**Pneumatic rehabilitation glove, right hand**

**Who and why**
- For people who can't open or close one hand after a stroke. They practise at home, often with a carer's help.
- A cheap product, sold with our existing table-top pump unit.
- 30,000 gloves a year.

**What it does**
- Bends each finger from straight to at least 130°, summed over its joints, and back. Thumb and index tip meet in a pinch.
- Grips 0.1 kg at each fingertip.
- Opens a limp hand until it is straight (a finger weighs about 25 g).
- Lets the user leave out any digit by hand, without tools. The setting can be seen.
- Unplugging the hose lets the whole hand go slack.
- Works indoors on a warm hand, for 300 strokes a day over two years.

**What it fits**
- Hands 165 to 190 mm long and 80 to 100 mm wide. It must go onto a hand that can't help.
- The pump unit's single air port, which gives +105 to -55 kPa. The port is an 8.4 mm bore with a bayonet for 2.5 mm pins, 11.2 mm over their ends and 3.2 mm in from its face.
- The pump stands up to 1 m away.

**Limits**
- At most 250 g with the hose.
- At most 40 mm above the cloth on the back of the hand.
- No electrical parts in the glove.
- A 15 N tug on the hose must not pull anything off the glove.

**Open**
- Processes, materials and suppliers.

The designer's answer:

**What the hand asks**

A 0.1 kg load is 0.98 N. With the finger straight, it acts 83 mm from the first driven hinge, so it asks 82 N mm there. The limp finger adds 0.245 N × 42 mm = 10 N mm. Closing therefore needs about 92 N mm, and opening a limp finger about 10 N mm.

**Turning one air line into curl and opening**

1. **A bellows on the back of each digit.** A flat bladder could curl a finger, but suction only flattens it and nothing pulls the finger open. A bellows works both ways. Pressure lengthens it, the cloth below can't follow, and the digit curls. Suction shortens it and straightens the digit.

2. **Size and lever.** Crests are 15.5 mm and valleys 9.4 mm across, so the mean area is about 122 mm². Pressure gives 0.105 × 122 = 12.8 N, and suction 0.055 × 122 = 6.7 N. The axis stands 12 mm above the cloth, which gives 153 and 80 N mm before what the soft folds take up. What remains is an estimate, still to be tested:

| State of a hinge | Available | Needed at a long finger's first hinge |
|---|---|---|
| Closing, at rest | 107 N mm | 67 N mm for the load (68 mm lever) |
| Closing, 18° past rest | 60 N mm | 45 N mm for the load (46 mm lever) |
| Opening, straight | 43 N mm | 10 N mm for a limp finger |

   In the straight hand the compressed folds help to close, so more than 107 N mm should meet the 92 N mm.

3. **It rests curled.** Most spans rest at 27°, and the long fingers' knuckles and the thumb's spans at 15°. A bellows that rested straight would have to stretch a 27° span's folds from about 11 to 21 mm by pressure alone. Resting at about 17 mm shares that stroke between suction and pressure.

4. **Bellows in lengths.** A parison hangs straight. A whole finger's bellows, curved through 123°, would lie far from it and blow with very uneven walls. Each length therefore has one bend of at most 27°. The price is 24 lengths and 19 laps that could leak. In a lap, a 9.4 mm spigot is pressed into a 9.3 mm socket and solvent-welded, and pressure from inside tightens it.

5. **Soft PVC, blow-moulded.** The mean wall is 0.6 mm. An injection core would have to come off 14.3 mm crests through 8.2 mm valleys; blowing needs no core. The PVC has 80 Shore A and a modulus of 12 MPa. By estimate its folds already take up 80 - 43 = 37 N mm of the suction's moment, so a polyethylene many times stiffer would leave little or nothing to open the hand.

**Holding a soft bellows on soft cloth**

6. **Sewn feet and snap clips.** ABS feet are sewn on while the cloth is flat. Acetal clips then press down over the bellows' necks and hook under the feet's ledges. The hooks are loaded at every stroke, hence acetal. A nail in a notch prises a clip off for service.

7. **The ends.** At the root, a fork stands between two collars of the air coupler and takes the thrust. At the tip, the bellows pushes on a cap's plate, whose tongue passes the moment to the fingertip. The last fold is 15 mm wide, so that suction can't easily draw it through the 10.7 mm eye of the clip.

8. **A stay tape takes the pull.** Neoprene and its seams would stretch under 12.8 N. A woven polyester tape, 9 × 0.3 mm and good for 200 N, runs uncut under each digit's feet.

9. **Cloth.** Knit-faced neoprene is die-cut with its firm direction along each digit. Since the digits splay, their backs are cut apart from the hand's panel. They are in short lengths, one to a bend, with seams under the feet. The wrap opens on the palm and closes with hook tape, so a limp hand needn't be pushed through a closed cuff; the digits still have to be slid into their sleeves.

**Choosing digits with one hose**

10. **A splitter and five stopcocks.** Five hoses of 1.2 m would weigh about 113 g against 23 g for one, and the pump has one port. One 6 × 4 mm hose feeds a splitter at the wrist, and each branch has a bought three-way stopcock. Shut, it cuts its digit off from the pump and vents it through a 1.2 mm hole in the barrel. A two-way one costs less, but would trap the pressure or suction under which it was shut, and unplugging the hose wouldn't free that digit. A digit left out lies in its bellows' resting curl. The plug's friction of 0.05 N m keeps it where it is set. The handle shows its position, and a tag on the thumb's tube explains it. The valves are staggered so that every handle swings free.

11. **A manifold that resists a tug.** Its ABS shell is about 81 × 45 × 15 mm and pinches the hose, so a pull doesn't reach the barb directly. Three prongs on a sewn foot snap into the base. Two tenons take side loads and stop the base from turning off the prongs.

**Making it at 30,000 a year**

- *Cloth and tag:* steel-rule dies; flat blanks with simple outlines.
- *Bellows:* blow-moulded. Spigots are drilled open, and the mouths of single-span lengths are countersunk.
- *Clips, feet, root sleeves, caps, couplers, splitter and lid, shells and hose plug:* injection-moulded. There are 28 clips to a glove, or 840,000 a year. Faces have draft, and the digits' feet part at their ledges.
- *Bought:* stopcocks, polyurethane tube, hook tape, binding, stay tape, O-ring and two 2.2 × 8 screws.

**Air route**

The short tubes are 7 × 4 mm, on barbs with a 5 mm crest. The thumb's tube leaves the manifold's rear and turns on a 19 mm radius to reach its valve. There are no cables.

**Assembly and service**

1. Bind the wrap, sew on the back panel, and close the digits' seams.
2. Sew on tapes, feet and caps while the cloth is flat, then the sleeves under the digits. Hook on the narrow straps and tabs now, since the wrist strap ends under the manifold.
3. Build the splitter, hose, valves, tubes and couplers on the bench, and close the manifold round the splitter.
4. Drop the couplers into their forks and snap the manifold onto its foot. Fit the thumb's loop from behind.
5. Weld and leak-test each bellows, cement it to its coupler, and snap on clips and root sleeves.
6. Add the tag and the wide strap, then cycle the glove on a hand form.

The manifold's screws face the cloth, which must be bent away to reach them. With the cover off, the foot's prongs can be pressed back to free the base.

**Check against the brief**

Two changes called for below aren't in the model yet: it still has the thumb's seat unturned, and the thumb's bellows no larger in mean area than the fingers'.

- *Finger bend of 130°:* met for the middle, ring and little fingers. The little finger bends least of these, 4 × (27 + 11) = 152° when its tip reaches the palm. The index misses it by 2°: unless a hand holds the thumb straight, the two tips meet when the index has bent 16 + 4 × 28 = 128°. Before release, the thumb's seat must be turned until they meet 2° past rest, at 17 + 4 × 29 = 133°; its new angle has yet to be worked out, and the index's bend to be measured, since the two digits may not curl alike.
- *Pinch:* met, 1° past rest, with the thumb's seat as it is; to be shown again once the seat is turned.
- *0.1 kg grip:* to be tested. By estimate it is enough for the fingers, but the thumb, 18° past rest, needs about 0.98 × 62 + 0.245 × 31 = 68 N mm with its own weight, against 60. There it misses, so the thumb's bellows must get a larger mean area before release, its size still to be worked out. At the pinch, up to 2° past rest, it needs 0.98 × 79 + 10 = 87 N mm, and has about 107 - 47 × 2/18 = 102.
- *Opening a limp hand:* 43 against 10 N mm by estimate; to be tested. Suction won't lift the 0.1 kg load straight.
- *Leaving a digit out:* met, by a quarter turn of a handle, which also shows the setting. Its 50 N mm ask 50 / 27 = 1.9 N at each end of the 27 mm handle.
- *Slack when unplugged:* met. Open digits vent through the hose, and a digit whose valve is shut has already vented through the hole in its barrel. Only the folds' own spring still draws the digits to their resting curl.
- *Two years' duty:* to be tested over 730 × 300 = 219,000 strokes on a warm hand form, above all the laps and hooks.
- *Hand sizes and donning:* to be tested.
- *Pump port:* met. The 8.2 mm stem enters the 8.4 mm bore, which squeezes the 1.5 mm O-ring to 1.2 mm. The 2.5 mm pins measure 11.2 mm over their ends and sit 3.2 mm in.
- *Reach of 1 m:* met, with a 1.2 m hose.
- *250 g:* estimated at 185 g, plus 19 g for the hose's last metre, or about 204 g; to be weighed.
- *40 mm height:* met. A shut valve stands about 30 mm high, and the wide strap with its sleeve, folded back, about 35 mm.
- *No electrical parts:* met.
- *15 N tug:* estimated to hold about 20 N of lift; to be tested.
- *Cheap product:* not costed.

**Weak spots still open**

- The parison must leave at least 0.3 mm at the crests, or suction may cave them in. First shots are to be cut and measured.
- A warm end fold may slip through its clip at an estimated 7.2 N without friction, close to the 6.7 N pull. It needs a warm pull test before release, and a fold wider than 15 mm if it slips.
- The moulds of the manifold's base and foot shut off at 0 to 1° beside the prongs, and will wear there. They must get hardened inserts that can be replaced.
- A full fist of the index needs the thumb held straight with its valve shut. Since that valve vents, a hand must hold the thumb. The 130° asked for must therefore come from turning the thumb's seat.

design.py (build123d, millimetres) builds the pieces and their assembly, and ends with product, the parts list, where each made piece names the folder of its shop programs. Its other words: bodies: what moves as one, the first standing still; joins: how the copies of a body hold; joints: a tree, each at 0 in the pose drawn; stops: copies that meet at the end of a range; cables: drawn only; order: each copy with the way it comes from, and how far; show: about six seconds of the product at work; stands: false if it is held, hung or bolted down; slings: cloth or cord fast to two bodies; yearly: how many are made in a year; spec: the ratings, loads, sizes and flows of such a product; drives: what moves each axis; tools: tool points with their payload. Part 1 of 2:

FILE: design.py
"""Pneumatic hand rehabilitation glove, right hand, size L.

Five bellows stand in clips on the back of a neoprene glove. Pressure lengthens them and curls the digits, suction
straightens them. One hose feeds a splitter in the wrist manifold, and a stopcock in each branch can leave a digit out.
The pump unit is a controller in a case of its own: the glove ends at the hose's plug.
"""
import math
from collections import Counter
from functools import cache
from itertools import accumulate

from build123d import *


# ---------------------------------------------------------------- sizes
# The hand's frame lies on the back of the glove at the seam: y toward the fingers, x toward the little finger.
HAND = Pos(0, 25, 64.3) * Rot(0, 9, 0) * Rot(15, 0, 0)

# Cloth
SKIN, WRAP, SLEEVE_SKIN, TAPE, HOOKS = 2, 3, 1.5, 0.7, 1.5
BINDING = 6
STAY, STAY_THICK, STAY_ROWS, STAY_FROM = 9, 0.3, 6, 19  # the stay tape under a digit's feet, the distance between its rows of stitches, and its start behind the root
FINGER_WIDE, FINGER_DEEP, THUMB_WIDE, THUMB_DEEP, KNUCKLE_WIDE = 21, 16, 26, 17, (20, 22.4)
TIP_REACH, TIP_ROUND, SLIT, BAND_BACK, BAND_BELLY = 15, 8.5, 2, 14.5, 3
THREAD, STITCH, ZIGZAG, OVERLOCK = 0.6, 1.8, 4, 2

# Digits. A span is the pitch of two clip feet and the angle at which the folds between them rest; full pressure adds SQUEEZE
ROOT, THUMB_ROOT, KNUCKLE, LENGTH = (21, 0), (21, 15), (18.5, 15), (18.5, 27)
RISE, SQUEEZE = 12, 18
HINGE_RISE = 1.6
FINGERS = {"Index": (-13.3, 2, 3.5), "Middle": (4.3, 1.5, -4), "Ring": (22, -5.5, -10), "Little": (39, -13, -17)}  # root x, y and heading
THUMB_SEAT = Pos(-48, -17, -9.5) * Rot(0, 0, -3) * Rot(0, -34, 0) * Rot(0, 0, 23)
DIGITS = [*FINGERS, "Thumb"]
SPANS = {**{d: [ROOT, KNUCKLE, *[LENGTH] * 4] for d in DIGITS[:3]}, "Little": [ROOT, *[LENGTH] * 4], "Thumb": [THUMB_ROOT, *[KNUCKLE] * 4]}

# Bellows
CREST, VALLEY, FOLDS = 15.5, 9.4, 4
WALL, FOLD_ROUND = 0.6, 0.55  # the mean wall, and the radius of its middle
SOCKET_AT, BUTT, LAP_FIT, KEY, SPIGOT_BORE = -3.3, 2.5, 0.1, 0.5, 6  # a lap, from the middle of its clip; its interference and its flat
FLANGE, FLANGE_THICK, FLANGE_ROUND, END_GAP = 15, 3.2, 1.45, 0.15
SHOULDER_FROM, SHOULDER_TO = 2.3, 3.2  # where the inlet flares to the first fold
MOUTH_CONE, MOUTH_DRILL = 118, 12  # the countersink in which a length of one span begins
NECK = VALLEY - LAP_FIT + 2 * WALL

# Clips, tip caps and root sleeves, and the sewn feet that they snap onto
CLIP_WIDE, CLIP_LONG, NAIL_NOTCH, NOTCH_DEEP, NOTCH_ANGLE = 14, 7, 3.5, 0.5, 62
EYE, MOUTH, JAW_FOOT, JAW_HIGH = NECK + 0.2, 7.5, 5.6, 7.6
FOOT_WIDE, FOOT_HIGH, HOOK, HOOK_HIGH, CHEEK, SNAP_PLAY = 11, 2.6, 0.8, 1.2, 1, 0.1
SEAT_TIP, SEAT_ROOT = 0.9, 2  # how thick the seats are with which a clip stands on its foot
STITCH_HOLE, STITCH_PITCH = 1.6, 4.8  # for a button sewer
CAP_WIDE, CAP_PLATE = 16, 2.4
TONGUE, TONGUE_THICK, CAP_FILLET = 14.5, 2.3, 1
ROOT_WIDE, ROOT_LONG, ROOT_FRONT, ROOT_PLATE, ROOT_EAVE = 15, 18.5, 0.5, 2, 4.2
FORK_AT, FORK_WIDE, FORK_THICK, FORK_OVER, FORK_FLARE, COLLAR, COLLAR_THICK = -8, 9, 3, 2.5, 22, 7.6, 1.2
LEDGE, FOOT_END, FLANGE_AT = HOOK_HIGH + SNAP_PLAY, CLIP_LONG / 2 + SNAP_PLAY + CHEEK, CLIP_LONG / 2 + END_GAP
CAP_HEEL = FOOT_END + CHEEK  # a tip cap's rear cheeks are twice as thick, since suction pulls the last clip against them
DRAFT = 1

# Tubes and barbs
TUBE, HOSE, BORE = 7, 6, 4
BARB, BARB_CREST, BARB_TIP, BARB_LONG, PASSAGE = 4.6, 5, 3.5, 7, 2.5  # for air tube of 4 mm bore
COLLAR_FACE = FORK_THICK / 2 + SNAP_PLAY + COLLAR_THICK
INLET_AT = FORK_AT + COLLAR_FACE
LOOP_RADIUS, LOOP_DIP = 19, 10  # the U of the thumb's tube

# Bought stopcocks: the free length of the link behind the root, the angle through which it bends, and the valve's lean about the tube.
# They are staggered until each handle swings 1 mm clear of its neighbours, whether these are open or shut
VALVES = {"Index": (3, -8, -21), "Middle": (9.5, 1, -7), "Ring": (9.5, 7, 4), "Little": (8.5, 17, 24), "Thumb": (9, -26, -10)}
BARREL, BARREL_UP, BARREL_DOWN, BARREL_RINGS = 9.6, 7.5, 6.5, (3, 4.2)
HUB, HUB_HIGH, HUB_HOLLOW, HANDLE, WING, WING_BLEND, HEEL_THICK = 10.4, 5.3, 6, 27, 3.5, 3, 1.2
BARREL_BORE, LUG, NOTCH, END_PLAY = 6.7, 3, 2.5, 0.2
VENT = 1.2  # the hole through which a shut valve empties its digit

# Manifold: half of its outline as corners with their radii; z = 0 is the parting and the tubes' axis
MANIFOLD = Pos(5.5, -79.5, RISE) * Rot(0, 0, -6)
SHIELD = [(38.2, -23, 4), (41.3, -2, 45), (37.3, 16.3, 7), (0, 23.6, 70)]
COVER_HIGH, BASE_HIGH, SHELL, LIP, STEP_IN, STEP_DEEP = 8, 7, 2.2, 1.2, 2, 0.4  # heights
RIM, PLAY, HOSE_PINCH, PORT_PLAY, PORT_PITCH = 1, 0.2, 0.6, 0.8, 16.5
SOLE = [(-21, 5.6), (21, 5.6), (21, 12.4, 1.5), (-4, 12.4, 1), (-4, 15), (-21, 15)]  # of its sewn foot, which passes behind the short tabs
PRONGS = [*(Pos(x, SOLE[0][1]) * Rot(0, 0, 180) for x in (-PORT_PITCH, PORT_PITCH)), Pos(-PORT_PITCH, SOLE[-1][1])]  # between the tubes
PRONG_WIDE, PRONG_THICK, PRONG_LEAN, PRONG_BARB, PRONG_HEAD, CATCH_AT = 7, 1.5, 0.15, 0.7, 2.4, -1
TENON_PITCH, TENON_WIDE, TENON_LONG, TENON_ROUND, TENON_LEAD, TENON_FILLET = 20, 2.4, 4.2, 1, 0.7, 0.5
RIB, RIB_REACH, SOLE_STITCHES = 1.2, 12, [(k * PORT_PITCH, 10.2) for k in (-1, 0, 1)]
RIBS = [(-RIB_REACH, RIB_REACH, SOLE[0][1]), (-RIB_REACH, SOLE[-2][0], SOLE[-2][1] - RIB)]  # from x, to x, and the rear face
FRONT_PORTS, REAR_PORTS, SCREWS = [PORT_PITCH * (k - 1.5) for k in range(4)], (-24.5, 24.5), ((-33.5, -1.5), (33.5, -1.5))
SPLITTER_LONG, SPLITTER_WIDE, SPLITTER_TOP, SPLITTER_WALL, SPLITTER_Y = 57, 9, 3.7, 1.3, -7
LID_LAP, LID_RIM, BOND_LINE = 2.2, 1.2, 0.05
SCREW, SCREW_LONG, SCREW_HEAD, SCREW_SEAT, PILOT, BOSS, BOSS_END = 2.2, 8, 4.2, -3.5, 1.8, 4.8, -1.8  # for 2.2 x 8 pan head tapping screws

# Hose plug: a bayonet stem with a 6 x 1.5 O-ring, for an air port of 8.4 mm in the pump unit
STEM, STEM_LONG, GRIP, GRIP_LONG, BAYONET, BAYONET_REACH, BAYONET_AT = 8.2, 12, 12, 18, 2.5, 11.2, 3.2
GRIP_FLANGE, GRIP_WINGS, GRIP_WING_THICK = 1.8, 20, 2
STEM_SEAL, STEM_CORD, STEM_GROOVE, STEM_SEAL_AT = 6, 1.5, 2, 8.4
HOSE_BY = Pos(24, -140, 22) * Rot(21, 0, 0)
HOSE_END = Pos(23, -205, GRIP / 2)  # the hose is 1.2 m long

# Wrist wrap: the planes of its faces
OUTER_SIDE = Pos(60, 0, 0) * Rot(0, 0, -19) * Rot(0, 90, 0)
THUMB_SIDE = Pos(-65, -19.5, -22) * Rot(0, 0, 18) * Rot(0, -124, 0)
PALM = Pos(0, -82, -36) * Rot(-7, 0, 0) * Rot(0, 178, 0)
TOP_ROLL, PALM_ROLL = 8, 11
# Its blank: the seam to the back panel, and the free edge as corners with their radii
SEAM = [(-40.5, 2), (-22, 5), (10, 5), (30, -2), (53, -6)]
WRAP_EDGE = [(60, -8, 20), (90, -29, 60), (106, -38, 50), (146, -52, 17), (151, -83, 17), (120, -88, 60), (88, -82, 60), (58, -88, 60), (24, -82, 80), (-22, -82, 80),
             (-81, -86, 80), (-115, -82, 80), (-160, -85, 12), (-166, -64, 12), (-135, -33, 60), (-112, -13, 25), (-85, -14, 40)]
# The back panel's edges beside the index and the little finger
THUMB_WEB, PANEL_SIDE = [(-26.8, 36), (-31, 29.5, 12), (-42, 27, 2)], [(62.5, -8.7), (63.5, -2.5, 3)]

# Straps and tag
STRAP, STRAP_TAIL, TAIL_LONG, TAIL_SHIFT, NARROW = 31, 17, 25, 4.5, 17
STRAP_SEAT = Pos(-35.5, -17, HOOKS + SKIN) * Rot(0, 0, 3.5)
STRAP_ROLL, STRAP_RISE, STRAP_SLOPE, STRAP_LONG = 8, 13.5, 7, 127
SLEEVE_LONG, SLEEVE_FROM, SLEEVE_NOTCH = 59, 0.5, 6
WIDE_PATCH, SMALL_PATCH, PATCH_AT, HOOK_PITCH = (22, 36, 5), (11, 20, 1), 96.5, 1.9
FLAP_PATCH, PATCH_IN, PALM_PATCHES = Pos(121, -66) * Rot(0, 0, 78), 11, (Pos(0, 33), Pos(0, -48))
PALM_STRAP, PALM_STRAP_ON = 122, Pos(-81.8, -30.4) * Rot(0, 0, 65)
WRIST_STRAP, WRIST_TIP, WRIST_STRAP_SEAT = 157, 40, THUMB_SIDE * Pos(-13, -48, HOOKS + SKIN) * Rot(0, 0, 10)
JOGGLE, LOOP_AT, LOOP_SKEW, LOOP_TURN, LOOP_ROLL = 20, 31, 35, 86, 8
TAB, TAB_SEATS = 42, [Pos(-12.5, -38.5, HOOKS + SKIN), Pos(22, -62.5, HOOKS + SKIN) * Rot(0, 0, 81)]
TAG, TAG_BAND, TAG_REACH, FILM = 21, 10, 20, 0.3

BIG = 600
UP = (Align.CENTER, Align.MIN)
STAND = (Align.CENTER, Align.CENTER, Align.MIN)


# ---------------------------------------------------------------- cloth
class Cloth:
    """How a flat blank is draped. The blank lies in XY with its outer face at z = 0, and each fold leads on to another Cloth."""

    def __init__(self, thick, place=Location()):
        self.thick, self.place, self.folds = thick, place, []

    def rolled(self, angle, radius, share=1):
        centre = -self.thick / 2 - math.copysign(radius, angle)
        return Pos(0, 0, centre) * Rot(-angle * share, 0, 0) * Pos(0, 0, -centre)

    def fold(self, start, angle, radius):
        """The fold begins on the x axis of start and runs along its y; a positive angle keeps the outer face outside."""
        length = math.radians(abs(angle)) * radius
        beyond = Cloth(self.thick, self.place * start * self.rolled(angle, radius) * Pos(0, -length) * start.inverse())
        self.folds.append((start, angle, radius, length, beyond))
        return beyond

    def onto(self, face, radius):
        """Folds over until the outer face lies in the XY plane of face."""
        plane = Plane(self.place.inverse() * face)
        normal, angle = plane.z_dir, math.acos(plane.z_dir.Z)
        reach = normal.dot(plane.origin) / math.sin(angle) - (radius + self.thick / 2) * math.tan(angle / 2)
        return self.fold(Rot(0, 0, math.degrees(math.atan2(-normal.X, normal.Y))) * Pos(0, reach), math.degrees(angle), radius)

    def spot(self, flat):
        """Where a place on the blank lies once it is draped."""
        for start, angle, radius, length, beyond in self.folds:
            over = (start.inverse() * flat).position.Y
            if over >= length:
                return beyond.spot(flat)
            if over > 0:
                return self.place * start * self.rolled(angle, radius, over / length) * Pos(0, -over) * start.inverse() * flat
        return self.place * flat

    def curved(self, face, angle, radius, length, top, thick):
        """A part of the blank that lies in a fold, centred on y = 0."""
        centre = -self.thick / 2 - math.copysign(radius, angle)
        seen = lambda p: (p.X, abs(top - centre) * math.sin(p.Y / radius), centre)
        straight = lambda e: e.geom_type == GeomType.LINE and min(abs((e % 0).X), abs((e % 0).Y)) < 1e-7
        rim = Wire([Edge.make_line(seen(e @ 0), seen(e @ 1)) if straight(e) else Edge.make_spline([seen(e @ (k / 8)) for k in range(9)]) for e in face.edges()])
        line = Edge.make_line((-BIG, 0, top), (BIG, 0, top))
        axis, half = Axis((0, 0, centre), (1, 0, 0)), math.degrees(length / radius) / 2 + 3
        skin = (Face.revolve(line.rotate(axis, -half), 2 * half, axis) & Solid.extrude(Face(rim), (0, 0, 2 * (top - centre)))).face()
        return Solid.thicken(skin, -thick if skin.normal_at().Z > 0 else thick)

    def parts(self, blank, top, thick):
        out = []
        for start, angle, radius, length, beyond in self.folds:
            count = math.ceil(abs(angle) / 115)
            for k in range(count):
                middle = start * Pos(0, length * (k + 0.5) / count)
                place = self.place * start * self.rolled(angle, radius, (k + 0.5) / count)
                out += [place * self.curved(middle.inverse() * f, angle, radius, length / count, top, thick) for f in within(blank, middle * Face.make_rect(BIG, length / count))]
            out += beyond.parts(within(blank, start * Pos(0, length + BIG / 2) * Face.make_rect(BIG, BIG)), top, thick)
            blank = within(blank, start * Pos(0, -BIG / 2) * Face.make_rect(BIG, BIG))
        return out + [self.place * Pos(0, 0, top) * Solid.extrude(f, (0, 0, -thick)) for f in blank]

    def draped(self, blank, top=0, thick=None):
        first, *rest = self.parts(blank.faces(), top, thick or self.thick)
        return first.fuse(*rest, tol=1e-3).solid() if rest else first


def within(faces, window):
    return [part for face in faces if (common := face & window) for part in common.faces()]


def outline(corners):
    """A face from corners (x, y) or (x, y, radius)."""
    face = Face(Wire.make_polygon([c[:2] for c in corners]))
    for x, y, radius in (c for c in corners if len(c) > 2):
        face = face.fillet_2d(radius, [face.vertices().sort_by_distance((x, y, 0))[0]])
    return face if face.normal_at().Z > 0 else -face


def ribbon(long, place=Location()):
    """A narrow strap with round ends, along the y of place."""
    with BuildSketch() as strap, Locations(place):
        SlotOverall(long, NARROW, rotation=90)
    return strap.sketch.face()


def direction(place, way=(0, 1, 0)):
    return (place * Pos(*way)).position - place.position


# ---------------------------------------------------------------- where the digits lie
def bend_radius(span):
    pitch, curl = span
    return (pitch - CLIP_LONG) / 2 / math.tan(math.radians(curl / 2))


def on_bend(span, share):
    """A place on the cloth, so far along from one clip's front face to the next clip's rear face."""
    pitch, curl = span
    if not curl:
        return Pos(0, CLIP_LONG / 2 + (pitch - CLIP_LONG) * share)
    return Pos(0, CLIP_LONG / 2, -bend_radius(span)) * Rot(-curl * share, 0, 0) * Pos(0, 0, bend_radius(span))


def step(span=LENGTH):
    """From one clip's foot to the next."""
    return on_bend(span, 1) * Pos(0, CLIP_LONG / 2)


def chain(spans, first=Location()):
    """The places of a row of feet."""
    return list(accumulate(spans, lambda place, span: place * step(span), initial=first))


@cache
def feet(digit):
    """Root foot, clip feet and tip cap of a digit, in the hand's frame."""
    return chain(SPANS[digit], THUMB_SEAT if digit == "Thumb" else Pos(*FINGERS[digit][:2]) * Rot(0, 0, FINGERS[digit][2]))


def coupler_place(digit):
    return feet(digit)[0] * Pos(0, FORK_AT, RISE)


def valve_place(digit):
    free, bend, lean = VALVES[digit]
    return coupler_place(digit) * Pos(0, -COLLAR_FACE - BARB_LONG - free / 2) * Rot(0, 0, bend) * Pos(0, -free / 2 - BARB_LONG - BARREL / 2) * Rot(0, lean, 0)


def on_loop(angle):
    """A place on the U of the thumb's tube, y toward its valve."""
    port = MANIFOLD * Pos(REAR_PORTS[0], SHIELD[0][1] - 1)
    return port * Rot(0, -LOOP_DIP, 0) * Pos(-LOOP_RADIUS, 0) * Rot(0, 0, -angle) * Pos(LOOP_RADIUS, 0) * Rot(0, 0, 180)


def tag_place():
    return on_loop(180) * Pos(0, TAG_BAND / 4) * Rot(0, 0, 2)


# ---------------------------------------------------------------- glove
def back_panel_cut():
    """It covers the back of the hand as far as the first clips, and turns down with the wrap on both sides."""
    cloth = Cloth(SKIN)
    for side in (THUMB_SEAT, OUTER_SIDE):
        cloth.onto(side, TOP_ROLL + (WRAP - SKIN) / 2)
    stub = lambda finger, side: tuple((feet(finger)[1] * Pos(side * (FINGER_WIDE if finger == "Little" else KNUCKLE_WIDE[0]) / 2, 0)).position)[:2]
    return outline([*SEAM, *PANEL_SIDE, *(stub(finger, side) for finger in reversed(FINGERS) for side in (1, -1)), *THUMB_WEB]), cloth


def link_drape(span=LENGTH):
    cloth = Cloth(SKIN)
    cloth.fold(Pos(0, CLIP_LONG / 2), span[1], bend_radius(span) - SKIN / 2)
    return cloth, CLIP_LONG + cloth.folds[0][3]


def link_cut(rear, front=None, span=LENGTH):
    """The back of a digit from one clip to the next.

    The cloth of a digit is in lengths, so that each has its hinge. They are butt-seamed under the clips' feet, and the stay tape carries the pull"""
    (cloth, long), front = link_drape(span), front or rear
    return outline([(-rear / 2, 0), (rear / 2, 0), (front / 2, long), (-front / 2, long)]), cloth


def tip_cut(wide, span=LENGTH):
    cloth, long = link_drape(span)
    return outline([(-wide / 2, 0), (wide / 2, 0), (wide / 2, long + TIP_REACH, TIP_ROUND), (-wide / 2, long + TIP_REACH, TIP_ROUND)]), cloth


def channel(wide, radius):
    """A sleeve's trough, which runs along y under a digit; its outer face looks down."""
    cloth = Cloth(SKIN)
    for side in (-90, 90):
        cloth.fold(Rot(0, 0, side) * Pos(0, (wide + SKIN) / 2 - radius), 90, radius)
    return cloth, (wide + SKIN) / 2 - radius + math.pi / 2 * radius


def meets(cloth, x, plane):
    """The y at which the line x of a trough's blank passes through a plane."""
    middle = cloth.spot(Pos(x, 0, -SKIN / 2)).position
    return plane.z_dir.dot(plane.origin - middle) / plane.z_dir.Y


def on_leg(cloth, place):
    """A place on the side of a trough, on its blank."""
    return tuple((cloth.folds[0][4].place.inverse() * place).position)[:2]


def mirrored(half):
    return outline(half + [(-x, y) for x, y in reversed(half)])


def band_place(deep):
    return Pos(0, 0, -deep - BAND_BELLY) * Rot(0, 180, 0)


def band_cut(wide, deep, span=LENGTH):
    """The sleeve under the middle of a digit; its legs are sewn to the edges of the back."""
    cloth, rolled = channel(wide, 9)
    into, (back, long) = band_place(deep).inverse(), link_drape(span)
    along = [-BAND_BACK + (BAND_BACK + long - SLIT - 0.3) * k / 10 for k in range(11)]
    edge = [back.spot(Pos(0, y)) if y > 0 else step(span).inverse() * back.spot(Pos(0, long + y)) for y in along]
    rear, front = Plane(into * Pos(edge[0].position) * Rot(90, 0, 0)), Plane(into * edge[-1] * Rot(90, 0, 0))
    across = [1 + (rolled - 1) * k / 6 for k in range(7)]
    return mirrored([(across[-1], meets(cloth, across[-1], rear)), *(on_leg(cloth, into * e) for e in edge), *((x, meets(cloth, x, front)) for x in reversed(across))]), cloth


def pocket_place(deep, span=LENGTH):
    heel, toe = (Pos(0, 0, 1 - deep)).position, (step(span) * Pos(0, TIP_REACH - 1.5, -SKIN)).position
    return Pos(heel) * Rot(math.degrees(math.atan2(toe.Z - heel.Z, toe.Y - heel.Y)), 0, 0) * Rot(0, 180, 0)


def pocket_cut(wide, deep, span=LENGTH):
    """The sleeve under a digit's tip, which runs out into the back at the end."""
    cloth, rolled = channel(wide, 8)
    into = pocket_place(deep, span).inverse()
    rear, back = Plane(into * Pos(0, 0.3 - SLIT) * Rot(90, 0, 0)), Plane(into * step(span) * Pos(0, 0, 0.7 - SKIN))
    across = [1 + (rolled - 1) * k / 6 for k in range(7)]
    edge = [Pos(0, 0.3 - SLIT), *(on_bend(span, k / 4) for k in range(4)), on_bend(span, 0.99)]
    return mirrored([*((x, meets(cloth, x, rear)) for x in across), *(on_leg(cloth, into * e) for e in edge), *((x, meets(cloth, x, back)) for x in reversed(across[:-1]))]), cloth


@cache
def wrap_drape():
    """The wrap's back, and its faces by name."""
    back = Cloth(WRAP)
    outer_side = back.onto(OUTER_SIDE, TOP_ROLL)
    outer_flap = outer_side.onto(PALM * Pos(0, 0, HOOKS + WRAP), PALM_ROLL)
    seat = back.onto(THUMB_SEAT, TOP_ROLL)
    thumb_side = seat.onto(THUMB_SIDE, TOP_ROLL)
    return {"back": back, "outer side": outer_side, "outer flap": outer_flap, "seat": seat, "thumb side": thumb_side, "inner flap": thumb_side.onto(PALM, PALM_ROLL)}


def thumb_gap():
    """Where the thumb's cloth is sewn on, on the wrap's blank."""
    return [tuple((wrap_drape()["seat"].place.inverse() * THUMB_SEAT * Pos(side * THUMB_WIDE / 2, 0)).position)[:2] for side in (-1, 1)]


def wrap_cut():
    return outline([*SEAM, *WRAP_EDGE, *thumb_gap()]), wrap_drape()["back"]


def binding_cut():
    """The tape that runs round the wrap's free edge, from the seam over both flaps to the thumb."""
    blank = wrap_cut()[0]
    free = Wire([e for e in blank.edges() if e.center().Y < SEAM[-1][1] and not thumb_gap()[0][0] < e.center().X < 0 or e.center().Y < -50])
    return (blank & Face(free.offset_2d(BINDING))).faces().sort_by(SortBy.AREA)[-1], free


def cloth_piece(blank, cloth):
    with BuildPart() as piece:
        add(cloth.draped(blank))
    return piece.part


def make_back_panel():
    return cloth_piece(*back_panel_cut())


def make_wrist_wrap():
    return cloth_piece(*wrap_cut())


def make_binding():
    """The tape is folded round the edge; only its outer half is drawn"""
    with BuildPart() as tape:
        add(wrap_drape()["back"].draped(binding_cut()[0], TAPE, TAPE))
    return tape.part


def make_knuckle_back():
    return cloth_piece(*link_cut(*KNUCKLE_WIDE, KNUCKLE))


def make_finger_back():
    return cloth_piece(*link_cut(FINGER_WIDE))


def make_fingertip_back():
    return cloth_piece(*tip_cut(FINGER_WIDE))


def make_finger_band():
    return cloth_piece(*band_cut(FINGER_WIDE, FINGER_DEEP))


def make_finger_pocket():
    return cloth_piece(*pocket_cut(FINGER_WIDE, FINGER_DEEP))


def make_thumb_root_back():
    return cloth_piece(*link_cut(THUMB_WIDE, span=THUMB_ROOT))


def make_thumb_back():
    return cloth_piece(*link_cut(THUMB_WIDE, span=KNUCKLE))


def make_thumb_tip_back():
    return cloth_piece(*tip_cut(THUMB_WIDE, KNUCKLE))


def make_thumb_band():
    return cloth_piece(*band_cut(THUMB_WIDE, THUMB_DEEP, KNUCKLE))


def make_thumb_pocket():
    return cloth_piece(*pocket_cut(THUMB_WIDE, THUMB_DEEP, KNUCKLE))


def stay(behind, ahead):
    """Stay tape about one foot, from the middle of the span behind it to the middle of the span ahead, so that it laps the cloth's seam by half a span each way.

    It is one uncut run from the root foot to the tip cap, which takes the bellows' thrust off the neoprene; it is drawn in lengths that meet at the hinges"""
    cloth, ends = Cloth(STAY_THICK, Pos(0, 0, STAY_THICK)), []
    for span, way, level in ((behind, 180, STAY_FROM + (ROOT[0] if behind else 0)), (ahead, 0, TIP_REACH - 0.5)):
        if span and span != ROOT:
            cloth.fold(Rot(0, 0, way) * Pos(0, CLIP_LONG / 2), span[1] / 2, bend_radius(span) + STAY_THICK / 2)
            level = CLIP_LONG / 2 + cloth.folds[-1][3] - 0.01
        ends.append(level)
    return cloth_piece(outline([(-STAY / 2, -ends[0]), (STAY / 2, -ends[0]), (STAY / 2, ends[1]), (-STAY / 2, ends[1])]), cloth)


STAYS = {(ROOT, KNUCKLE): "Root stay", (ROOT, LENGTH): "Little stay", (KNUCKLE, LENGTH): "Knuckle stay", (LENGTH, LENGTH): "Finger stay", (LENGTH, None): "Fingertip stay",
         (None, THUMB_ROOT): "Thumb root stay", (THUMB_ROOT, KNUCKLE): "Thumb knuckle stay", (KNUCKLE, KNUCKLE): "Thumb stay", (KNUCKLE, None): "Thumb tip stay"}


def stay_seats(digit):
    """Each length of a digit's tape: its foot, and the spans behind and ahead."""
    return [(place, spans) for place, spans in zip(feet(digit), zip([None, *SPANS[digit]], [*SPANS[digit], None])) if spans in STAYS]


def stays(behind, ahead):
    tape = stay(behind, ahead)
    return [place * tape for digit in DIGITS for place, spans in stay_seats(digit) if spans == (behind, ahead)]


# ---------------------------------------------------------------- straps
def wide_strap_cut():
    cloth = Cloth(SKIN)
    upright = cloth.fold(Location(), -90, STRAP_ROLL)
    second = cloth.folds[0][3] + STRAP_RISE
    upright.fold(Pos(0, second), -90 - STRAP_SLOPE, STRAP_ROLL)
    top = second + upright.folds[0][3]
    tail = [(TAIL_SHIFT - STRAP_TAIL / 2, second - STRAP_RISE), (TAIL_SHIFT - STRAP_TAIL / 2, -TAIL_LONG, 7), (TAIL_SHIFT + STRAP_TAIL / 2, -TAIL_LONG, 7), (TAIL_SHIFT + STRAP_TAIL / 2, second - STRAP_RISE)]
    return outline([*tail, (STRAP / 2, second), (STRAP / 2, top + STRAP_LONG, 15), (-STRAP / 2, top + STRAP_LONG, 15), (-STRAP / 2, second)]), cloth


def on_wide_strap(along):
    """On the upper face of the strap's long end, y toward the fingers."""
    cloth = wide_strap_cut()[1]
    start, _, _, length, _ = cloth.folds[0][4].folds[0]
    return STRAP_SEAT * cloth.spot(start * Pos(0, length + along, -SKIN)) * Rot(180, 0, 0)


def strap_sleeve_cut():
    """A flat tube round the wide strap, butt-seamed on top."""
    cloth, radius = Cloth(SLEEVE_SKIN), 1.5 * SLEEVE_SKIN
    for side in (-90, 90):
        cloth.fold(Rot(0, 0, side) * Pos(0, STRAP / 2 - 0.8), 180, radius)
    edge, end = 2 * (STRAP / 2 - 0.8) + math.pi * radius - 0.15, SLEEVE_LONG / 2
    return mirrored([(edge - 1, -end), (edge, SLEEVE_NOTCH - end), (edge, end - SLEEVE_NOTCH / 2), (edge - 0.7, end)]), cloth


def palm_strap_place():
    return wrap_drape()["inner flap"].place * Pos(0, 0, HOOKS + SKIN)


def palm_strap_cut():
    """It runs from the palm round the thumb's side, and ends behind the thumb's root."""
    cloth, into, lift, wider = Cloth(SKIN), palm_strap_place().inverse(), Pos(0, 0, HOOKS + SKIN), HOOKS + (WRAP + SKIN) / 2
    cloth.onto(into * THUMB_SIDE * lift, PALM_ROLL + wider).onto(into * THUMB_SEAT * lift, TOP_ROLL + wider)
    return ribbon(PALM_STRAP, PALM_STRAP_ON), cloth


def wrist_strap_cut():
    """Its tip rides over the palm strap; it loops round the wrist's edge and ends under the manifold, beside its foot."""
    cloth = Cloth(SKIN)
    cloth.fold(Pos(0, 1), -JOGGLE, LOOP_ROLL).fold(Pos(0, 1 + 3 * SKIN), JOGGLE, LOOP_ROLL)
    cloth.fold(Pos(0, -LOOP_AT) * Rot(0, 0, 180 - LOOP_SKEW), LOOP_TURN, LOOP_ROLL).onto(WRIST_STRAP_SEAT.inverse() * Pos(0, 0, HOOKS + SKIN), LOOP_ROLL)
    return ribbon(WRIST_STRAP, Pos(0, WRIST_TIP - WRIST_STRAP / 2)), cloth


def short_tab_cut():
    return ribbon(TAB), Cloth(SKIN)


def make_short_tab():
    return cloth_piece(*short_tab_cut())


def make_wide_strap():
    return cloth_piece(*wide_strap_cut())


def make_strap_sleeve():
    return cloth_piece(*strap_sleeve_cut())


def make_palm_strap():
    return cloth_piece(*palm_strap_cut())


def make_wrist_strap():
    return cloth_piece(*wrist_strap_cut())


def hook_patch(wide, long, corner):
    """Hook tape, its hooks drawn as studs"""
    with BuildPart() as patch:
        with BuildSketch():
            RectangleRounded(wide, long, corner)
        extrude(amount=HOOKS - 0.6)
        with Locations((0, 0, HOOKS - 0.6)), GridLocations(HOOK_PITCH, HOOK_PITCH, int((wide - corner / 2) / HOOK_PITCH), int((long - corner / 2) / HOOK_PITCH)):
            Box(1, 1, 0.6, align=STAND)
    return patch.part


def make_wide_hook_patch():
    return hook_patch(*WIDE_PATCH)


def make_hook_patch():
    return hook_patch(*SMALL_PATCH)


def tag_cut():
    """The flag that tells open from shut; its band is stuck round the thumb's tube."""
    cloth, radius = Cloth(FILM), (TUBE + FILM) / 2
    cloth.fold(Rot(0, 0, -90), -320, radius)
    with BuildSketch() as blank:
        with Locations((-TAG_REACH, 0)):
            Circle(TAG / 2)
            Rectangle(TAG_REACH + cloth.folds[0][3], TAG_BAND, align=(Align.MIN, Align.CENTER))
    return blank.sketch.face(), cloth


def make_tag():
    return cloth_piece(*tag_cut())


# ---------------------------------------------------------------- bellows
def turned(profile, axis=Axis.Z):
    """A solid from a closed profile of (radius, along)."""
    return Solid.revolve(Face(Wire.make_polygon([(r, 0, s) if axis == Axis.Z else (r, s, 0) for r, s in profile])), 360, axis)


# The ends of a length, as profiles of (radius, along) or (radius, along, round) about their clip; inset is 0 for the outside and WALL for the inside.
def shoulder(inset):
    return [(NECK / 2 - inset, BUTT + (WALL - inset) / 3), (VALLEY / 2 - inset, -SOCKET_AT - inset / 3)]


def rear_shoulder(inset):
    return [(r, -along) for r, along in reversed(shoulder(inset))]


def inlet(inset):
    return [(0, INLET_AT), (TUBE / 2 - inset, INLET_AT), (TUBE / 2 - inset, SHOULDER_FROM + inset / 3), (VALLEY / 2 - inset, SHOULDER_TO + inset / 3)]


def socket(inset):
    return [(0, SOCKET_AT), (NECK / 2 - inset, SOCKET_AT), *shoulder(inset)]


def spigot(inset):
    """Its end wall keeps it round while it is pushed home."""
    return [(VALLEY / 2 - inset, BUTT - 0.4 - inset / 2), (VALLEY / 2 - 0.4 - inset / 2, BUTT - inset), (0, BUTT - inset)]


def closed_tip(inset):
    """A last, flat fold, which pulls on the last clip and pushes on the tip cap. It is so wide that suction, which dishes its end, can't draw it through the clip's eye"""
    rear, front = FLANGE_AT + inset, FLANGE_AT + FLANGE_THICK - inset
    return [*rear_shoulder(inset), (NECK / 2 - inset, rear, FOLD_ROUND - WALL / 2 + inset),
            *((FLANGE / 2 - inset, along, FLANGE_ROUND - inset) for along in (rear + 0.05, front - 0.15)), (0, front)]


def fold_faces(span, inset):
    """Each crest and each valley is a ring of round section, square to the bent axis, and straight flanks join them."""
    pitch, curl = span
    half = (math.radians(curl) * (bend_radius(span) + RISE) if curl else pitch - CLIP_LONG) / 2 / FOLDS
    across = (CREST - VALLEY) / 2 - 2 * FOLD_ROUND
    slope = math.atan2(across, half) + math.asin(2 * FOLD_ROUND / math.hypot(half, across))
    faces, rims = [], []
    for k in range(2 * FOLDS + 1):
        out, place = 1 if k % 2 else -1, on_bend(span, k / 2 / FOLDS) * Pos(0, 0, RISE)
        centre, radius = ((CREST if k % 2 else VALLEY) - WALL) / 2 - out * FOLD_ROUND, FOLD_ROUND + out * (WALL / 2 - inset)
        start, end = -slope * (k > 0), slope * (k < 2 * FOLDS)
        arc = [(centre + out * radius * math.cos(a), radius * math.sin(a)) for a in (start, (start + end) / 2, end)]
        faces.append(place * Face.revolve(Edge.make_three_point_arc(*arc), 360, Axis.Y))
        rims += [Edge.make_circle(r, Plane(place * Pos(0, s) * Rot(-90, 0, 0))) for r, s in arc[::2]]
    return faces + [Face.make_surface_from_curves(a, b) for a, b in zip(rims[1::2], rims[2::2])]


def flat(place, radius, rear):
    """What a lap's flat takes off below the axis; the flat clocks each length to the last."""
    return place * Pos(-NECK / 2, rear, RISE - radius + KEY - NECK) * Solid.make_box(NECK, -SOCKET_AT - rear, NECK)


def bellows_body(spans, rear, front, inset=0):
    """What the outside or the inside of a length encloses."""
    places, valley = chain(spans), VALLEY / 2 - inset
    behind, ahead = (valley, -CLIP_LONG / 2), (valley, CLIP_LONG / 2)
    necks = [[*rear(inset), ahead], *[[behind, *rear_shoulder(inset), *shoulder(inset), ahead]] * (len(spans) - 1), [behind, *front(inset)]]
    faces = [place * face for place, span in zip(places, spans) for face in fold_faces(span, inset)]
    for place, neck in zip(places, necks):
        profile = FilletPolyline(*(p[:2] for p in neck), radius=[p[2] if len(p) > 2 else 0 for p in neck[1:-1]])
        faces += [place * Pos(0, 0, RISE) * Face.revolve(edge, 360, Axis.Y) for edge in profile.edges()]
    with BuildPart() as body:
        add(Solid(Shell(faces)).fix())
        if rear is socket:
            add(flat(places[0], NECK / 2 - inset, SOCKET_AT - 1), mode=Mode.SUBTRACT)
        if front is spigot:
            add(flat(places[-1], valley, SOCKET_AT - inset), mode=Mode.SUBTRACT)
    return body.part


def spigot_end(spans):
    return chain(spans)[-1] * Pos(0, BUTT, RISE)


def mouth_cone(rear):
    """Where the countersink is as wide as its drill, and how far its point lies beyond."""
    radius, rim = rear(0)[1]
    slope = 1 / math.tan(math.radians(MOUTH_CONE / 2))
    return Pos(0, rim - (MOUTH_DRILL / 2 - radius) * slope, RISE), MOUTH_DRILL / 2 * slope


def bellows(spans, rear, front):
    """A blown length with four folds to each span.

     They are pressed together inside the clips and solvent-welded there"""
    skin, room = (bellows_body(spans, rear, front, inset) for inset in (0, WALL))
    with BuildPart() as piece:
        add(skin)
        add(room, mode=Mode.SUBTRACT)
        if front is spigot:
            with Locations(spigot_end(spans)):
                Cylinder(SPIGOT_BORE / 2, 4 * WALL, rotation=(90, 0, 0), mode=Mode.SUBTRACT)
        if len(spans) == 1:
            start, point = mouth_cone(rear)
            with Locations(start):
                Cone(MOUTH_DRILL / 2, 0, point, rotation=(-90, 0, 0), align=STAND, mode=Mode.SUBTRACT)
    return piece.part


LENGTHS = {"Root bellows": ([ROOT, KNUCKLE], inlet, spigot), "Little bellows": ([ROOT, LENGTH], inlet, spigot), "Thumb bellows": ([THUMB_ROOT], inlet, spigot),
           "Bellows length": ([LENGTH], socket, spigot), "Thumb length": ([KNUCKLE], socket, spigot), "Bellows tip": ([LENGTH], socket, closed_tip), "Thumb tip": ([KNUCKLE], socket, closed_tip)}


def make_root_bellows():
    return bellows(*LENGTHS["Root bellows"])


def make_little_bellows():
    return bellows(*LENGTHS["Little bellows"])


def make_thumb_bellows():
    return bellows(*LENGTHS["Thumb bellows"])


def make_bellows_length():
    return bellows(*LENGTHS["Bellows length"])


def make_thumb_length():
    return bellows(*LENGTHS["Thumb length"])


def make_bellows_tip():
    return bellows(*LENGTHS["Bellows tip"])


def make_thumb_tip():
    return bellows(*LENGTHS["Thumb tip"])


# ---------------------------------------------------------------- what holds the bellows
def arched(wide):
    with BuildSketch() as shape:
        Rectangle(wide, RISE, align=UP)
        with Locations((0, RISE)):
            Circle(wide / 2)
    return shape.sketch


def horseshoe(eye, jaw):
    """An opening toward the cloth: two hooks for a foot, and above them the corners (x, z) of a jaw that leads to an eye."""
    side = FOOT_WIDE / 2 + SNAP_PLAY
    half = [(side - 0.3, -1), (side - 0.3, 0), (side - HOOK, HOOK_HIGH - 0.5), (side - HOOK, HOOK_HIGH), (side, HOOK_HIGH), *jaw]
    with BuildSketch() as opening:
        Polygon(*half, *((-x, z) for x, z in reversed(half)), align=None)
        with Locations((0, RISE)):
            Circle(eye / 2)
    return opening.sketch


def foot(rear, front, cheeks):
    """A flat foot that is sewn on like a button, through the stay tape. The hooks slide down its chamfers and catch under its ledges, beside the cheeks"""
    with BuildPart() as plate:
        with BuildSketch(Plane.XY.offset(LEDGE)), Locations((0, rear)):
            Rectangle(FOOT_WIDE, front - rear, align=UP)
        extrude(amount=FOOT_HIGH - LEDGE, taper=DRAFT)
        chamfer(plate.faces().sort_by(Axis.Z)[-1].edges().filter_by(Axis.Y), 0.6)
        with BuildSketch(Plane.XY.offset(LEDGE)), Locations((0, rear)):
            Rectangle(FOOT_WIDE - 2 * HOOK, front - rear, align=UP)
        extrude(amount=STAY_THICK - LEDGE, taper=DRAFT)
        with BuildSketch(Plane.XY.offset(LEDGE)), Locations(*((0, y) for y in cheeks)):
            Rectangle(FOOT_WIDE + 2 * HOOK, CHEEK)
        extrude(amount=FOOT_HIGH - LEDGE, taper=DRAFT)
    return plate.part


def stitch_holes(*rows):
    return [Solid.make_cylinder(STITCH_HOLE / 2, FOOT_HIGH, Plane((x * STITCH_PITCH / 2, y, 0))) for x in (-1, 1) for y in rows]


def make_clip_foot():
    plate = foot(-FOOT_END, FOOT_END, (CHEEK / 2 - FOOT_END, FOOT_END - CHEEK / 2))
    with BuildPart() as piece:
        add(plate)
        add(stitch_holes(-STITCH_PITCH / 2, STITCH_PITCH / 2), mode=Mode.SUBTRACT)
    return piece.part


def make_clip():
    """It is pressed down over a neck of the bellows until its seats stand on its foot, which shuts the eye, and it hooks under the foot's ledges.

    Seats and hooks keep it upright when the bellows pulls on it. A nail in either notch prises it off."""
    side, seat = FOOT_WIDE / 2 + SNAP_PLAY, FOOT_HIGH + SNAP_PLAY
    seats = [(side, seat), (MOUTH / 2, seat), (MOUTH / 2, seat + SEAT_TIP), (side, seat + SEAT_ROOT)]
    shape, opening = arched(CLIP_WIDE), horseshoe(EYE, [*seats, (side, JAW_FOOT), (MOUTH / 2, JAW_HIGH), (MOUTH / 2, RISE)])
    with BuildPart() as clip:
        extrude(Plane.XZ * shape, CLIP_LONG / 2, both=True, taper=DRAFT)
        extrude(Plane.XZ * opening, CLIP_LONG / 2, both=True, taper=-DRAFT, mode=Mode.SUBTRACT)
        with BuildSketch(Plane.XZ), Locations((0, RISE)), PolarLocations(CLIP_WIDE / 2, 2, 90 - NOTCH_ANGLE, 2 * NOTCH_ANGLE, endpoint=True):
            Rectangle(2 * NOTCH_DEEP, NAIL_NOTCH)
        extrude(amount=CLIP_LONG / 2, taper=-DRAFT, mode=Mode.SUBTRACT)
    return clip.part


def make_tip_cap():
    """The foot of the last clip, with a plate for the bellows to push on and a tongue that passes the moment on to the fingertip."""
    rear = FLANGE_AT + FLANGE_THICK + SNAP_PLAY
    plate, shape = foot(-CAP_HEEL, rear + 1, (CHEEK / 2 - CAP_HEEL, CHEEK / 2 - FOOT_END, FOOT_END - CHEEK / 2)), arched(CAP_WIDE)
    with BuildPart() as cap:
        with BuildSketch(Plane.XY.offset(LEDGE)) as wall, Locations((0, rear)):
            Rectangle(CAP_WIDE, CAP_PLATE, align=UP)
        extrude(amount=RISE + CAP_WIDE, taper=DRAFT * 0.6)
        extrude(wall.sketch, STAY_THICK - LEDGE, taper=DRAFT)
        extrude(Plane.XZ * shape, TONGUE, both=True, mode=Mode.INTERSECT)
        with BuildSketch(Plane.XY.offset(LEDGE)) as tongue, Locations((0, rear + 1)):
            Rectangle(FOOT_WIDE, TONGUE - rear - 1, align=UP)
            fillet(tongue.vertices().group_by(Axis.Y)[-1], 3)
        extrude(amount=STAY_THICK - LEDGE, taper=DRAFT)
        extrude(tongue.sketch, TONGUE_THICK - LEDGE, taper=DRAFT)
        fillet(cap.edges().filter_by(Axis.X).sort_by_distance((0, rear + CAP_PLATE, TONGUE_THICK))[0], 0.8)
        add(plate)
        fillet(cap.edges().filter_by(Axis.X).sort_by_distance((0, rear, FOOT_HIGH))[0], CAP_FILLET)
        add(stitch_holes(-STITCH_PITCH / 2, TONGUE - 3), mode=Mode.SUBTRACT)
    return cap.part

def make_root_foot():
    """Its fork stands between the coupler's collars, and takes the bellows' thrust and any pull on the tube"""
    rear, inset = ROOT_FRONT - ROOT_LONG, ROOT_PLATE + SNAP_PLAY + CHEEK / 2
    plate, bed = foot(rear, ROOT_FRONT, (rear + inset, ROOT_FRONT - inset)), BARB / 2 + SNAP_PLAY
    flank = [tuple((Rot(0, 0, -FORK_FLARE) * Pos(bed, up)).position)[:2] for up in (0, COLLAR)]
    with BuildPart() as piece:
        add(plate)
        with BuildSketch(Plane.XY.offset(LEDGE)), Locations((0, FORK_AT)):
            Rectangle(FORK_WIDE, FORK_THICK + 2 * SNAP_PLAY)
        extrude(amount=RISE + FORK_OVER - LEDGE, taper=DRAFT * 0.6)
        fillet(piece.edges().filter_by(Axis.X).sort_by_distance((0, FORK_AT, FOOT_HIGH))[:2], 0.8)
        with BuildSketch(Plane.XZ.offset(-FORK_AT)), Locations((0, RISE)):
            Circle(bed)
            Polygon(*flank, *((-x, z) for x, z in reversed(flank)), align=None)
        extrude(amount=FORK_THICK, both=True, mode=Mode.SUBTRACT)
        add(stitch_holes(FORK_AT - STITCH_PITCH, FORK_AT + STITCH_PITCH), mode=Mode.SUBTRACT)
    return piece.part


def root_window():
    """The room under the roof, between the end plates."""
    with BuildPart() as window:
        with BuildSketch(Plane.XY.offset(RISE + ROOT_WIDE / 2)), Locations((0, ROOT_FRONT - ROOT_LONG / 2)):
            Rectangle(2 * ROOT_WIDE, ROOT_LONG - 2 * ROOT_PLATE)
        extrude(amount=-RISE - ROOT_WIDE / 2, taper=-DRAFT * 0.6)
        with BuildSketch(Plane.XZ), Locations((0, RISE)):
            Circle(ROOT_WIDE / 2 - ROOT_PLATE)
            with Locations((0, ROOT_EAVE)):
                Rectangle(ROOT_WIDE + 2, 2 * RISE, align=(Align.CENTER, Align.MAX))
        extrude(amount=ROOT_LONG, both=True, mode=Mode.INTERSECT)
    return window.part


def make_root_sleeve():
    """A roof on two end plates, which hook under the root foot and hold the tube and the bellows' inlet down in its fork."""
    middle, guide = Plane.XZ.offset(ROOT_LONG / 2 - ROOT_FRONT), TUBE + PLAY
    shape, opening, window = arched(ROOT_WIDE), horseshoe(guide, [(FOOT_WIDE / 2 + SNAP_PLAY, RISE - 3), (guide / 2 - 0.2, RISE + 1)]), root_window()
    with BuildPart() as sleeve:
        extrude(middle * shape, ROOT_LONG / 2, both=True, taper=DRAFT * 0.6)
        for way in (-1, 1):
            extrude(middle.offset(way * (ROOT_LONG / 2 - ROOT_PLATE - 0.5)) * opening, way * (ROOT_PLATE + 0.5), taper=-DRAFT * 0.6, mode=Mode.SUBTRACT)
        add(window, mode=Mode.SUBTRACT)
    return sleeve.part


def barb(start):
    """A hose barb for tube of 4 mm bore, along y from start. Its tip is smaller than the bore, and leads the tube on."""
    end = start + BARB_LONG
    return turned([(0, start - 1), (BARB / 2, start - 1), (BARB / 2, end - 3.7), (BARB_CREST / 2, end - 3.5), (BORE / 2 + 0.15, end - 0.8), (BARB_TIP / 2, end), (0, end)], Axis.Y)


def coupler_bore():
    end = COLLAR_FACE + BARB_LONG
    return turned([(0, -end), (PASSAGE / 2, -end), (PASSAGE / 2 - 0.1, 0), (PASSAGE / 2, end), (0, end)], Axis.Y)


def make_coupler():
    """A barb for the tube, two collars for the root's fork, and a plain stem on which the bellows' inlet is solvent-cemented"""
    inner, stem, end = COLLAR_FACE - COLLAR_THICK, TUBE / 2 - WALL - BOND_LINE, COLLAR_FACE + BARB_LONG
    with BuildPart() as coupler:
        with PolarLocations(0, 2):
            add(turned([(0, 0), (BARB / 2, 0), (BARB / 2, inner), (COLLAR / 2, inner + 0.03), (COLLAR / 2, COLLAR_FACE - 0.03), (BARB / 2, COLLAR_FACE), (0, COLLAR_FACE)], Axis.Y))
        add(Rot(0, 0, 180) * barb(COLLAR_FACE))
        add(turned([(0, COLLAR_FACE - 0.5), (stem, COLLAR_FACE - 0.5), (stem, end - 0.8), (stem - 0.5, end), (0, end)], Axis.Y))
        add(coupler_bore(), mode=Mode.SUBTRACT)
    return coupler.part


# ---------------------------------------------------------------- valves
def valve_seat():
    """The plug seals on its taper, whose friction keeps it where it is set."""
    bottom, top = -BARREL_DOWN - END_PLAY, BARREL_UP + END_PLAY
    return turned([(0, bottom), *((BARREL_BORE / 2 + z / 40, z) for z in (bottom, top)), (0, top)])


def make_valve_body():
    with BuildPart() as body:
        add(turned([(0, -BARREL_DOWN), (BARREL / 2 - 0.1, -BARREL_DOWN), (BARREL / 2, 0), (BARREL / 2 - 0.1, BARREL_UP), (0, BARREL_UP)]))
        for z in BARREL_RINGS:
            add(turned([(BARREL / 2, z - 0.4), (BARREL / 2 - 0.2, z), (BARREL / 2, z + 0.4)]), mode=Mode.SUBTRACT)
        with PolarLocations(0, 2):
            add(barb(BARREL / 2))
        add(valve_seat(), mode=Mode.SUBTRACT)
        Cylinder(PASSAGE / 2, 3 * BARREL, rotation=(90, 0, 0), mode=Mode.SUBTRACT)
        # The vent: the plug covers it while the valve is open.
        Cylinder(VENT / 2, BARREL, rotation=(0, 90, 0), align=STAND, mode=Mode.SUBTRACT)
        # The plug's two lugs swing a quarter turn in these notches.
        with PolarLocations(0, 2), Locations((-LUG / 2, -LUG / 2, BARREL_UP - NOTCH)):
            Box(BARREL, BARREL, BARREL, align=(Align.MIN,) * 3, mode=Mode.SUBTRACT)
    return body.part


def make_valve_plug():
    hub = BARREL_UP + END_PLAY
    with BuildPart() as plug:
        with BuildSketch(Plane.XY.offset(hub)) as handle:
            SlotOverall(HANDLE, WING, rotation=90)
            Circle(HUB / 2)
            fillet(handle.vertices().filter_by(lambda v: abs(v.X) < WING and abs(v.Y) < HUB / 2), WING_BLEND)
        extrude(amount=HUB_HIGH)
        draft(plug.faces().filter_by(Plane.XY, reverse=True), Plane.XY.offset(hub), DRAFT)
        fillet(plug.faces().sort_by(Axis.Z)[-1].edges(), 0.8)
        add(valve_seat())
        with BuildSketch(Plane.XY.offset(hub)):
            Circle(BARREL / 2)
            Rectangle(LUG, HUB, mode=Mode.INTERSECT)
        extrude(amount=-NOTCH)
        # The heel keeps the plug in its barrel.
        with Locations((0, 0, -BARREL_DOWN - END_PLAY - HEEL_THICK)):
            Cone(HUB / 2 - 0.3, HUB / 2, HEEL_THICK, align=STAND)
        add(turned([(0, hub + 1.2), (HUB_HOLLOW / 2 - 0.3, hub + 1.2), (HUB_HOLLOW / 2, hub + HUB_HIGH), (0, hub + HUB_HIGH)]), mode=Mode.SUBTRACT)
        Cylinder(PASSAGE / 2, BARREL, rotation=(90, 0, 0), mode=Mode.SUBTRACT)
        # A side branch makes the passage a T. A quarter turn brings it to the digit's barb, and the passage to the vent.
        Cylinder(VENT / 2, BARREL, rotation=(0, -90, 0), align=STAND, mode=Mode.SUBTRACT)
    return plug.part


def make_plug_seal():
    with BuildPart() as ring:
        Torus((STEM_SEAL + STEM_CORD) / 2, STEM_CORD / 2)
    return ring.part


# ---------------------------------------------------------------- manifold
def shield(inset=0):
    face = outline([*SHIELD, *((-x, y, r) for x, y, r in reversed(SHIELD[:-1]))])
    return Face(face.outer_wire().offset_2d(-inset)) if inset else face


def tube_ways():
    """Where the tubes pass the parting, four in front and two behind. The halves pinch the hose, which takes a pull off its barb."""
    ways = [*((x, 20, TUBE + PORT_PLAY) for x in FRONT_PORTS), *zip(REAR_PORTS, (-22, -22), (TUBE + PLAY, HOSE - HOSE_PINCH))]
    return [Pos(x, y) * Rot(90, 0, 0) * Solid.make_cylinder(d / 2, 12, Plane.XY.offset(-6)) for x, y, d in ways]


def manifold_half(high, edge):
    """The outside of a half, from the parting to high, which is negative for the base."""
    with BuildPart() as half:
        extrude(shield(), abs(high), dir=(0, 0, high), taper=1.5 * DRAFT)
        fillet(half.faces().sort_by(Axis.Z)[-1 if high > 0 else 0].edges(), edge)
    return half.part


def make_manifold_cover():
    ceiling = COVER_HIGH - SHELL
    with BuildPart() as cover:
        add(manifold_half(COVER_HIGH, 1))
        extrude(Pos(0, 0, COVER_HIGH) * shield(STEP_IN), STEP_DEEP, dir=(0, 0, -1), taper=20, mode=Mode.SUBTRACT)
        extrude(shield(SHELL), ceiling, dir=(0, 0, 1), taper=1.5 * DRAFT, mode=Mode.SUBTRACT)
        extrude(shield(RIM), LIP + PLAY, dir=(0, 0, 1), taper=2 * DRAFT, mode=Mode.SUBTRACT)
        with Locations(*((x, y, BOSS_END) for x, y in SCREWS)):
            Cone(BOSS / 2 - 0.1, BOSS / 2, ceiling - BOSS_END, align=STAND)
            Cylinder(PILOT / 2, ceiling - BOSS_END - 0.3, align=STAND, mode=Mode.SUBTRACT)
            Cone(SCREW / 2 + 0.1, PILOT / 2, 0.4, align=STAND, mode=Mode.SUBTRACT)
        # Two ribs keep the splitter in its fence.
        rib = SPLITTER_TOP + SPLITTER_WALL + BOND_LINE
        with Locations((0, SPLITTER_Y, rib)), GridLocations(SPLITTER_LONG / 2, 0, 2, 1):
            Box(1.1, SPLITTER_WIDE + 4, ceiling - rib, align=STAND)
        add(tube_ways(), mode=Mode.SUBTRACT)
    return cover.part


def prong():
    """It rises from the sole's edge at y = 0, and its barb points along y."""
    top, catch, tooth = HOOKS - RISE, CATCH_AT + SNAP_PLAY, PRONG_LEAN + PRONG_BARB
    with BuildPart() as arm:
        with BuildSketch(Plane.YZ):
            Polygon((0, -RISE), (PRONG_LEAN, catch), (tooth, catch), (tooth - 0.02, catch + 0.5), (-0.3, catch + PRONG_HEAD), (0.3 - PRONG_THICK, catch + PRONG_HEAD),
                    (-PRONG_THICK, top + 0.6), (-PRONG_THICK - 0.6, top), (-PRONG_THICK - 0.6, -RISE), align=None)
        extrude(amount=PRONG_WIDE / 2, both=True)
        draft(arm.faces().filter_by(Axis.X), Plane.XY.offset(-RISE), DRAFT)
    return arm.part


def tenon_plan(beside=0, beyond=0):
    """The foot's two tenons at its underside; with play, their mortises in the base's floor."""
    with BuildSketch(Plane.XY.offset(-RISE)) as plan, Locations((0, SOLE[0][1] + TENON_LONG / 2)), GridLocations(TENON_PITCH, 0, 2, 1):
        RectangleRounded(TENON_WIDE + 2 * beside, TENON_LONG + 2 * beyond, TENON_ROUND)
    return plan.sketch


def make_manifold_foot():
    """It is sewn to the wrap like a button. The base rests on its ribs, and its prongs snap over ledges inside; they are pressed back with the cover off.

    Two tenons take the hose's pull, and keep the base from turning off the barbs"""
    arm, tenons = prong(), tenon_plan()
    with BuildPart() as sole:
        extrude(tenons, RISE - BASE_HIGH + SHELL + TENON_LEAD, taper=DRAFT)
        chamfer(sole.edges().group_by(Axis.Z)[-1], TENON_LEAD)
        extrude(Pos(0, 0, -RISE) * outline(SOLE), HOOKS, taper=DRAFT)
        for left, right, rear in RIBS:
            with BuildSketch(Plane.XY.offset(-RISE)), Locations((left, rear)):
                Rectangle(right - left, RIB, align=(Align.MIN, Align.MIN))
            extrude(amount=RISE - BASE_HIGH, taper=DRAFT)
        fillet([e for e in sole.edges().filter_by(Plane.XY).group_by(Axis.Z)[1] if tenons.distance_to(e.center() - (0, 0, HOOKS)) < SNAP_PLAY], TENON_FILLET)
        with Locations(*PRONGS):
            add(arm)
        with Locations(*((x, y, -RISE) for x, y in SOLE_STITCHES)):
            add(stitch_holes(0), mode=Mode.SUBTRACT)
    return sole.part


def prong_slots():
    """Each lets a prong's head through the floor, bent back by its barb"""
    deep = PRONG_THICK + PRONG_BARB + 2 * SNAP_PLAY
    with BuildPart() as slot:
        with BuildSketch(Plane.XY.offset(CATCH_AT)), Locations((0, PRONG_LEAN + SNAP_PLAY - deep)):
            Rectangle(PRONG_WIDE + 2 * PLAY, deep, align=UP)
        extrude(amount=-BASE_HIGH - CATCH_AT, taper=-DRAFT)
    return [place * slot.part for place in PRONGS]


def mortises():
    plan = tenon_plan(PLAY, SNAP_PLAY)
    with BuildPart() as slots:
        extrude(plan, RISE - BASE_HIGH + SHELL, taper=DRAFT)
    return slots.solids()


def make_manifold_base():
    floor, slots = SHELL - BASE_HIGH, [*prong_slots(), *mortises()]
    with BuildPart() as base:
        add(manifold_half(-BASE_HIGH, 1.5))
        extrude(shield(RIM + PLAY), LIP, dir=(0, 0, 1), taper=2 * DRAFT)
        extrude(shield(SHELL), -floor, dir=(0, 0, -1), taper=1.5 * DRAFT, mode=Mode.SUBTRACT)
        extrude(shield(SHELL), LIP, dir=(0, 0, 1), mode=Mode.SUBTRACT)
        with Locations(*((x, y, floor) for x, y in SCREWS)):
            Cone(SCREW_HEAD / 2 + 1.8, SCREW_HEAD / 2 + 1.6, BOSS_END - floor, align=STAND)
            Cylinder(SCREW / 2 + 0.15, -floor, align=STAND, mode=Mode.SUBTRACT)
        with Locations(*((x, y, -BASE_HIGH) for x, y in SCREWS)):
            Cone(SCREW_HEAD / 2 + 0.7, SCREW_HEAD / 2 + 0.3, BASE_HIGH + SCREW_SEAT, align=STAND, mode=Mode.SUBTRACT)
        # A ledge stands beside each slot, for the barb of the foot's prong.
        with BuildSketch(Plane.XY.offset(CATCH_AT)), Locations(*(place * Pos(0, PRONG_LEAN + SNAP_PLAY) for place in PRONGS)):
            Rectangle(PRONG_WIDE, PRONG_THICK, align=UP)
        extrude(amount=floor - CATCH_AT, taper=-DRAFT)
        add(slots, mode=Mode.SUBTRACT)
        # A low fence locates the splitter.
        with BuildSketch(Plane.XY.offset(floor)), Locations((0, SPLITTER_Y)):
            RectangleRounded(SPLITTER_LONG + 2 * (PLAY + RIM), SPLITTER_WIDE + 2 * (PLAY + RIM), 2.6)
            RectangleRounded(SPLITTER_LONG + 2 * PLAY, SPLITTER_WIDE + 2 * PLAY, 1.6, mode=Mode.SUBTRACT)
        extrude(amount=1.3)
        for way in tube_ways():
            add(way, mode=Mode.SUBTRACT)
            box = way.bounding_box()
            with Locations((box.center().X, box.center().Y)):
                Box(box.size.X, box.size.Y, LIP, align=STAND, mode=Mode.SUBTRACT)
    return base.part


def splitter_ports():
    return [*(Pos(x, 0) for x in FRONT_PORTS), *(Pos(x, 0) * Rot(0, 0, 180) for x in REAR_PORTS)]


def splitter_room(inset=0):
    with BuildSketch() as room:
        RectangleRounded(SPLITTER_LONG - 2 * (SPLITTER_WALL + inset), SPLITTER_WIDE - 2 * (SPLITTER_WALL + inset), 0.6)
    return room.sketch


def make_splitter():
    """A trough with one barb for the hose and five for the digits"""
    floor = SHELL - BASE_HIGH
    with BuildPart() as splitter:
        for high in (SPLITTER_TOP, floor):
            with BuildSketch():
                RectangleRounded(SPLITTER_LONG, SPLITTER_WIDE, 1.6)
            extrude(amount=high, taper=DRAFT * 0.7)
        with Locations(*splitter_ports()):
            add(barb(SPLITTER_WIDE / 2))
        extrude(Pos(0, 0, SPLITTER_TOP) * splitter_room(), floor + SPLITTER_WALL - SPLITTER_TOP, taper=DRAFT * 0.7, mode=Mode.SUBTRACT)
        with Locations(*splitter_ports()):
            Cylinder(PASSAGE / 2, 2 * BARB_LONG, rotation=(-90, 0, 0), align=STAND, mode=Mode.SUBTRACT)
    return splitter.part


def make_splitter_lid():
    """Its rim follows the trough's draft, and is solvent-cemented in it all round. The cover's ribs back it"""
    with BuildPart() as lid:
        with BuildSketch():
            RectangleRounded(SPLITTER_LONG - 0.1, SPLITTER_WIDE - 0.1, 1.6)
        extrude(amount=SPLITTER_WALL, taper=2 * DRAFT)
        extrude(splitter_room(BOND_LINE), -LID_LAP, taper=DRAFT * 0.7)
        extrude(splitter_room(BOND_LINE + LID_RIM), -LID_LAP, taper=-DRAFT, mode=Mode.SUBTRACT)
    return lid.part


def make_screw():
    with BuildPart() as screw:
        add(turned([(0, -SCREW_LONG), (0.2, -SCREW_LONG), (SCREW / 2, 1.76 - SCREW_LONG), (SCREW / 2, 0), (SCREW_HEAD / 2, 0), (SCREW_HEAD / 2, 1.06), (1.4, 1.83), (0, 1.83)]))
        with Locations((0, 0, 0.8)), PolarLocations(0, 2, angular_range=180):
            Box(2.2, 0.5, 2, align=STAND, mode=Mode.SUBTRACT)
    return screw.part
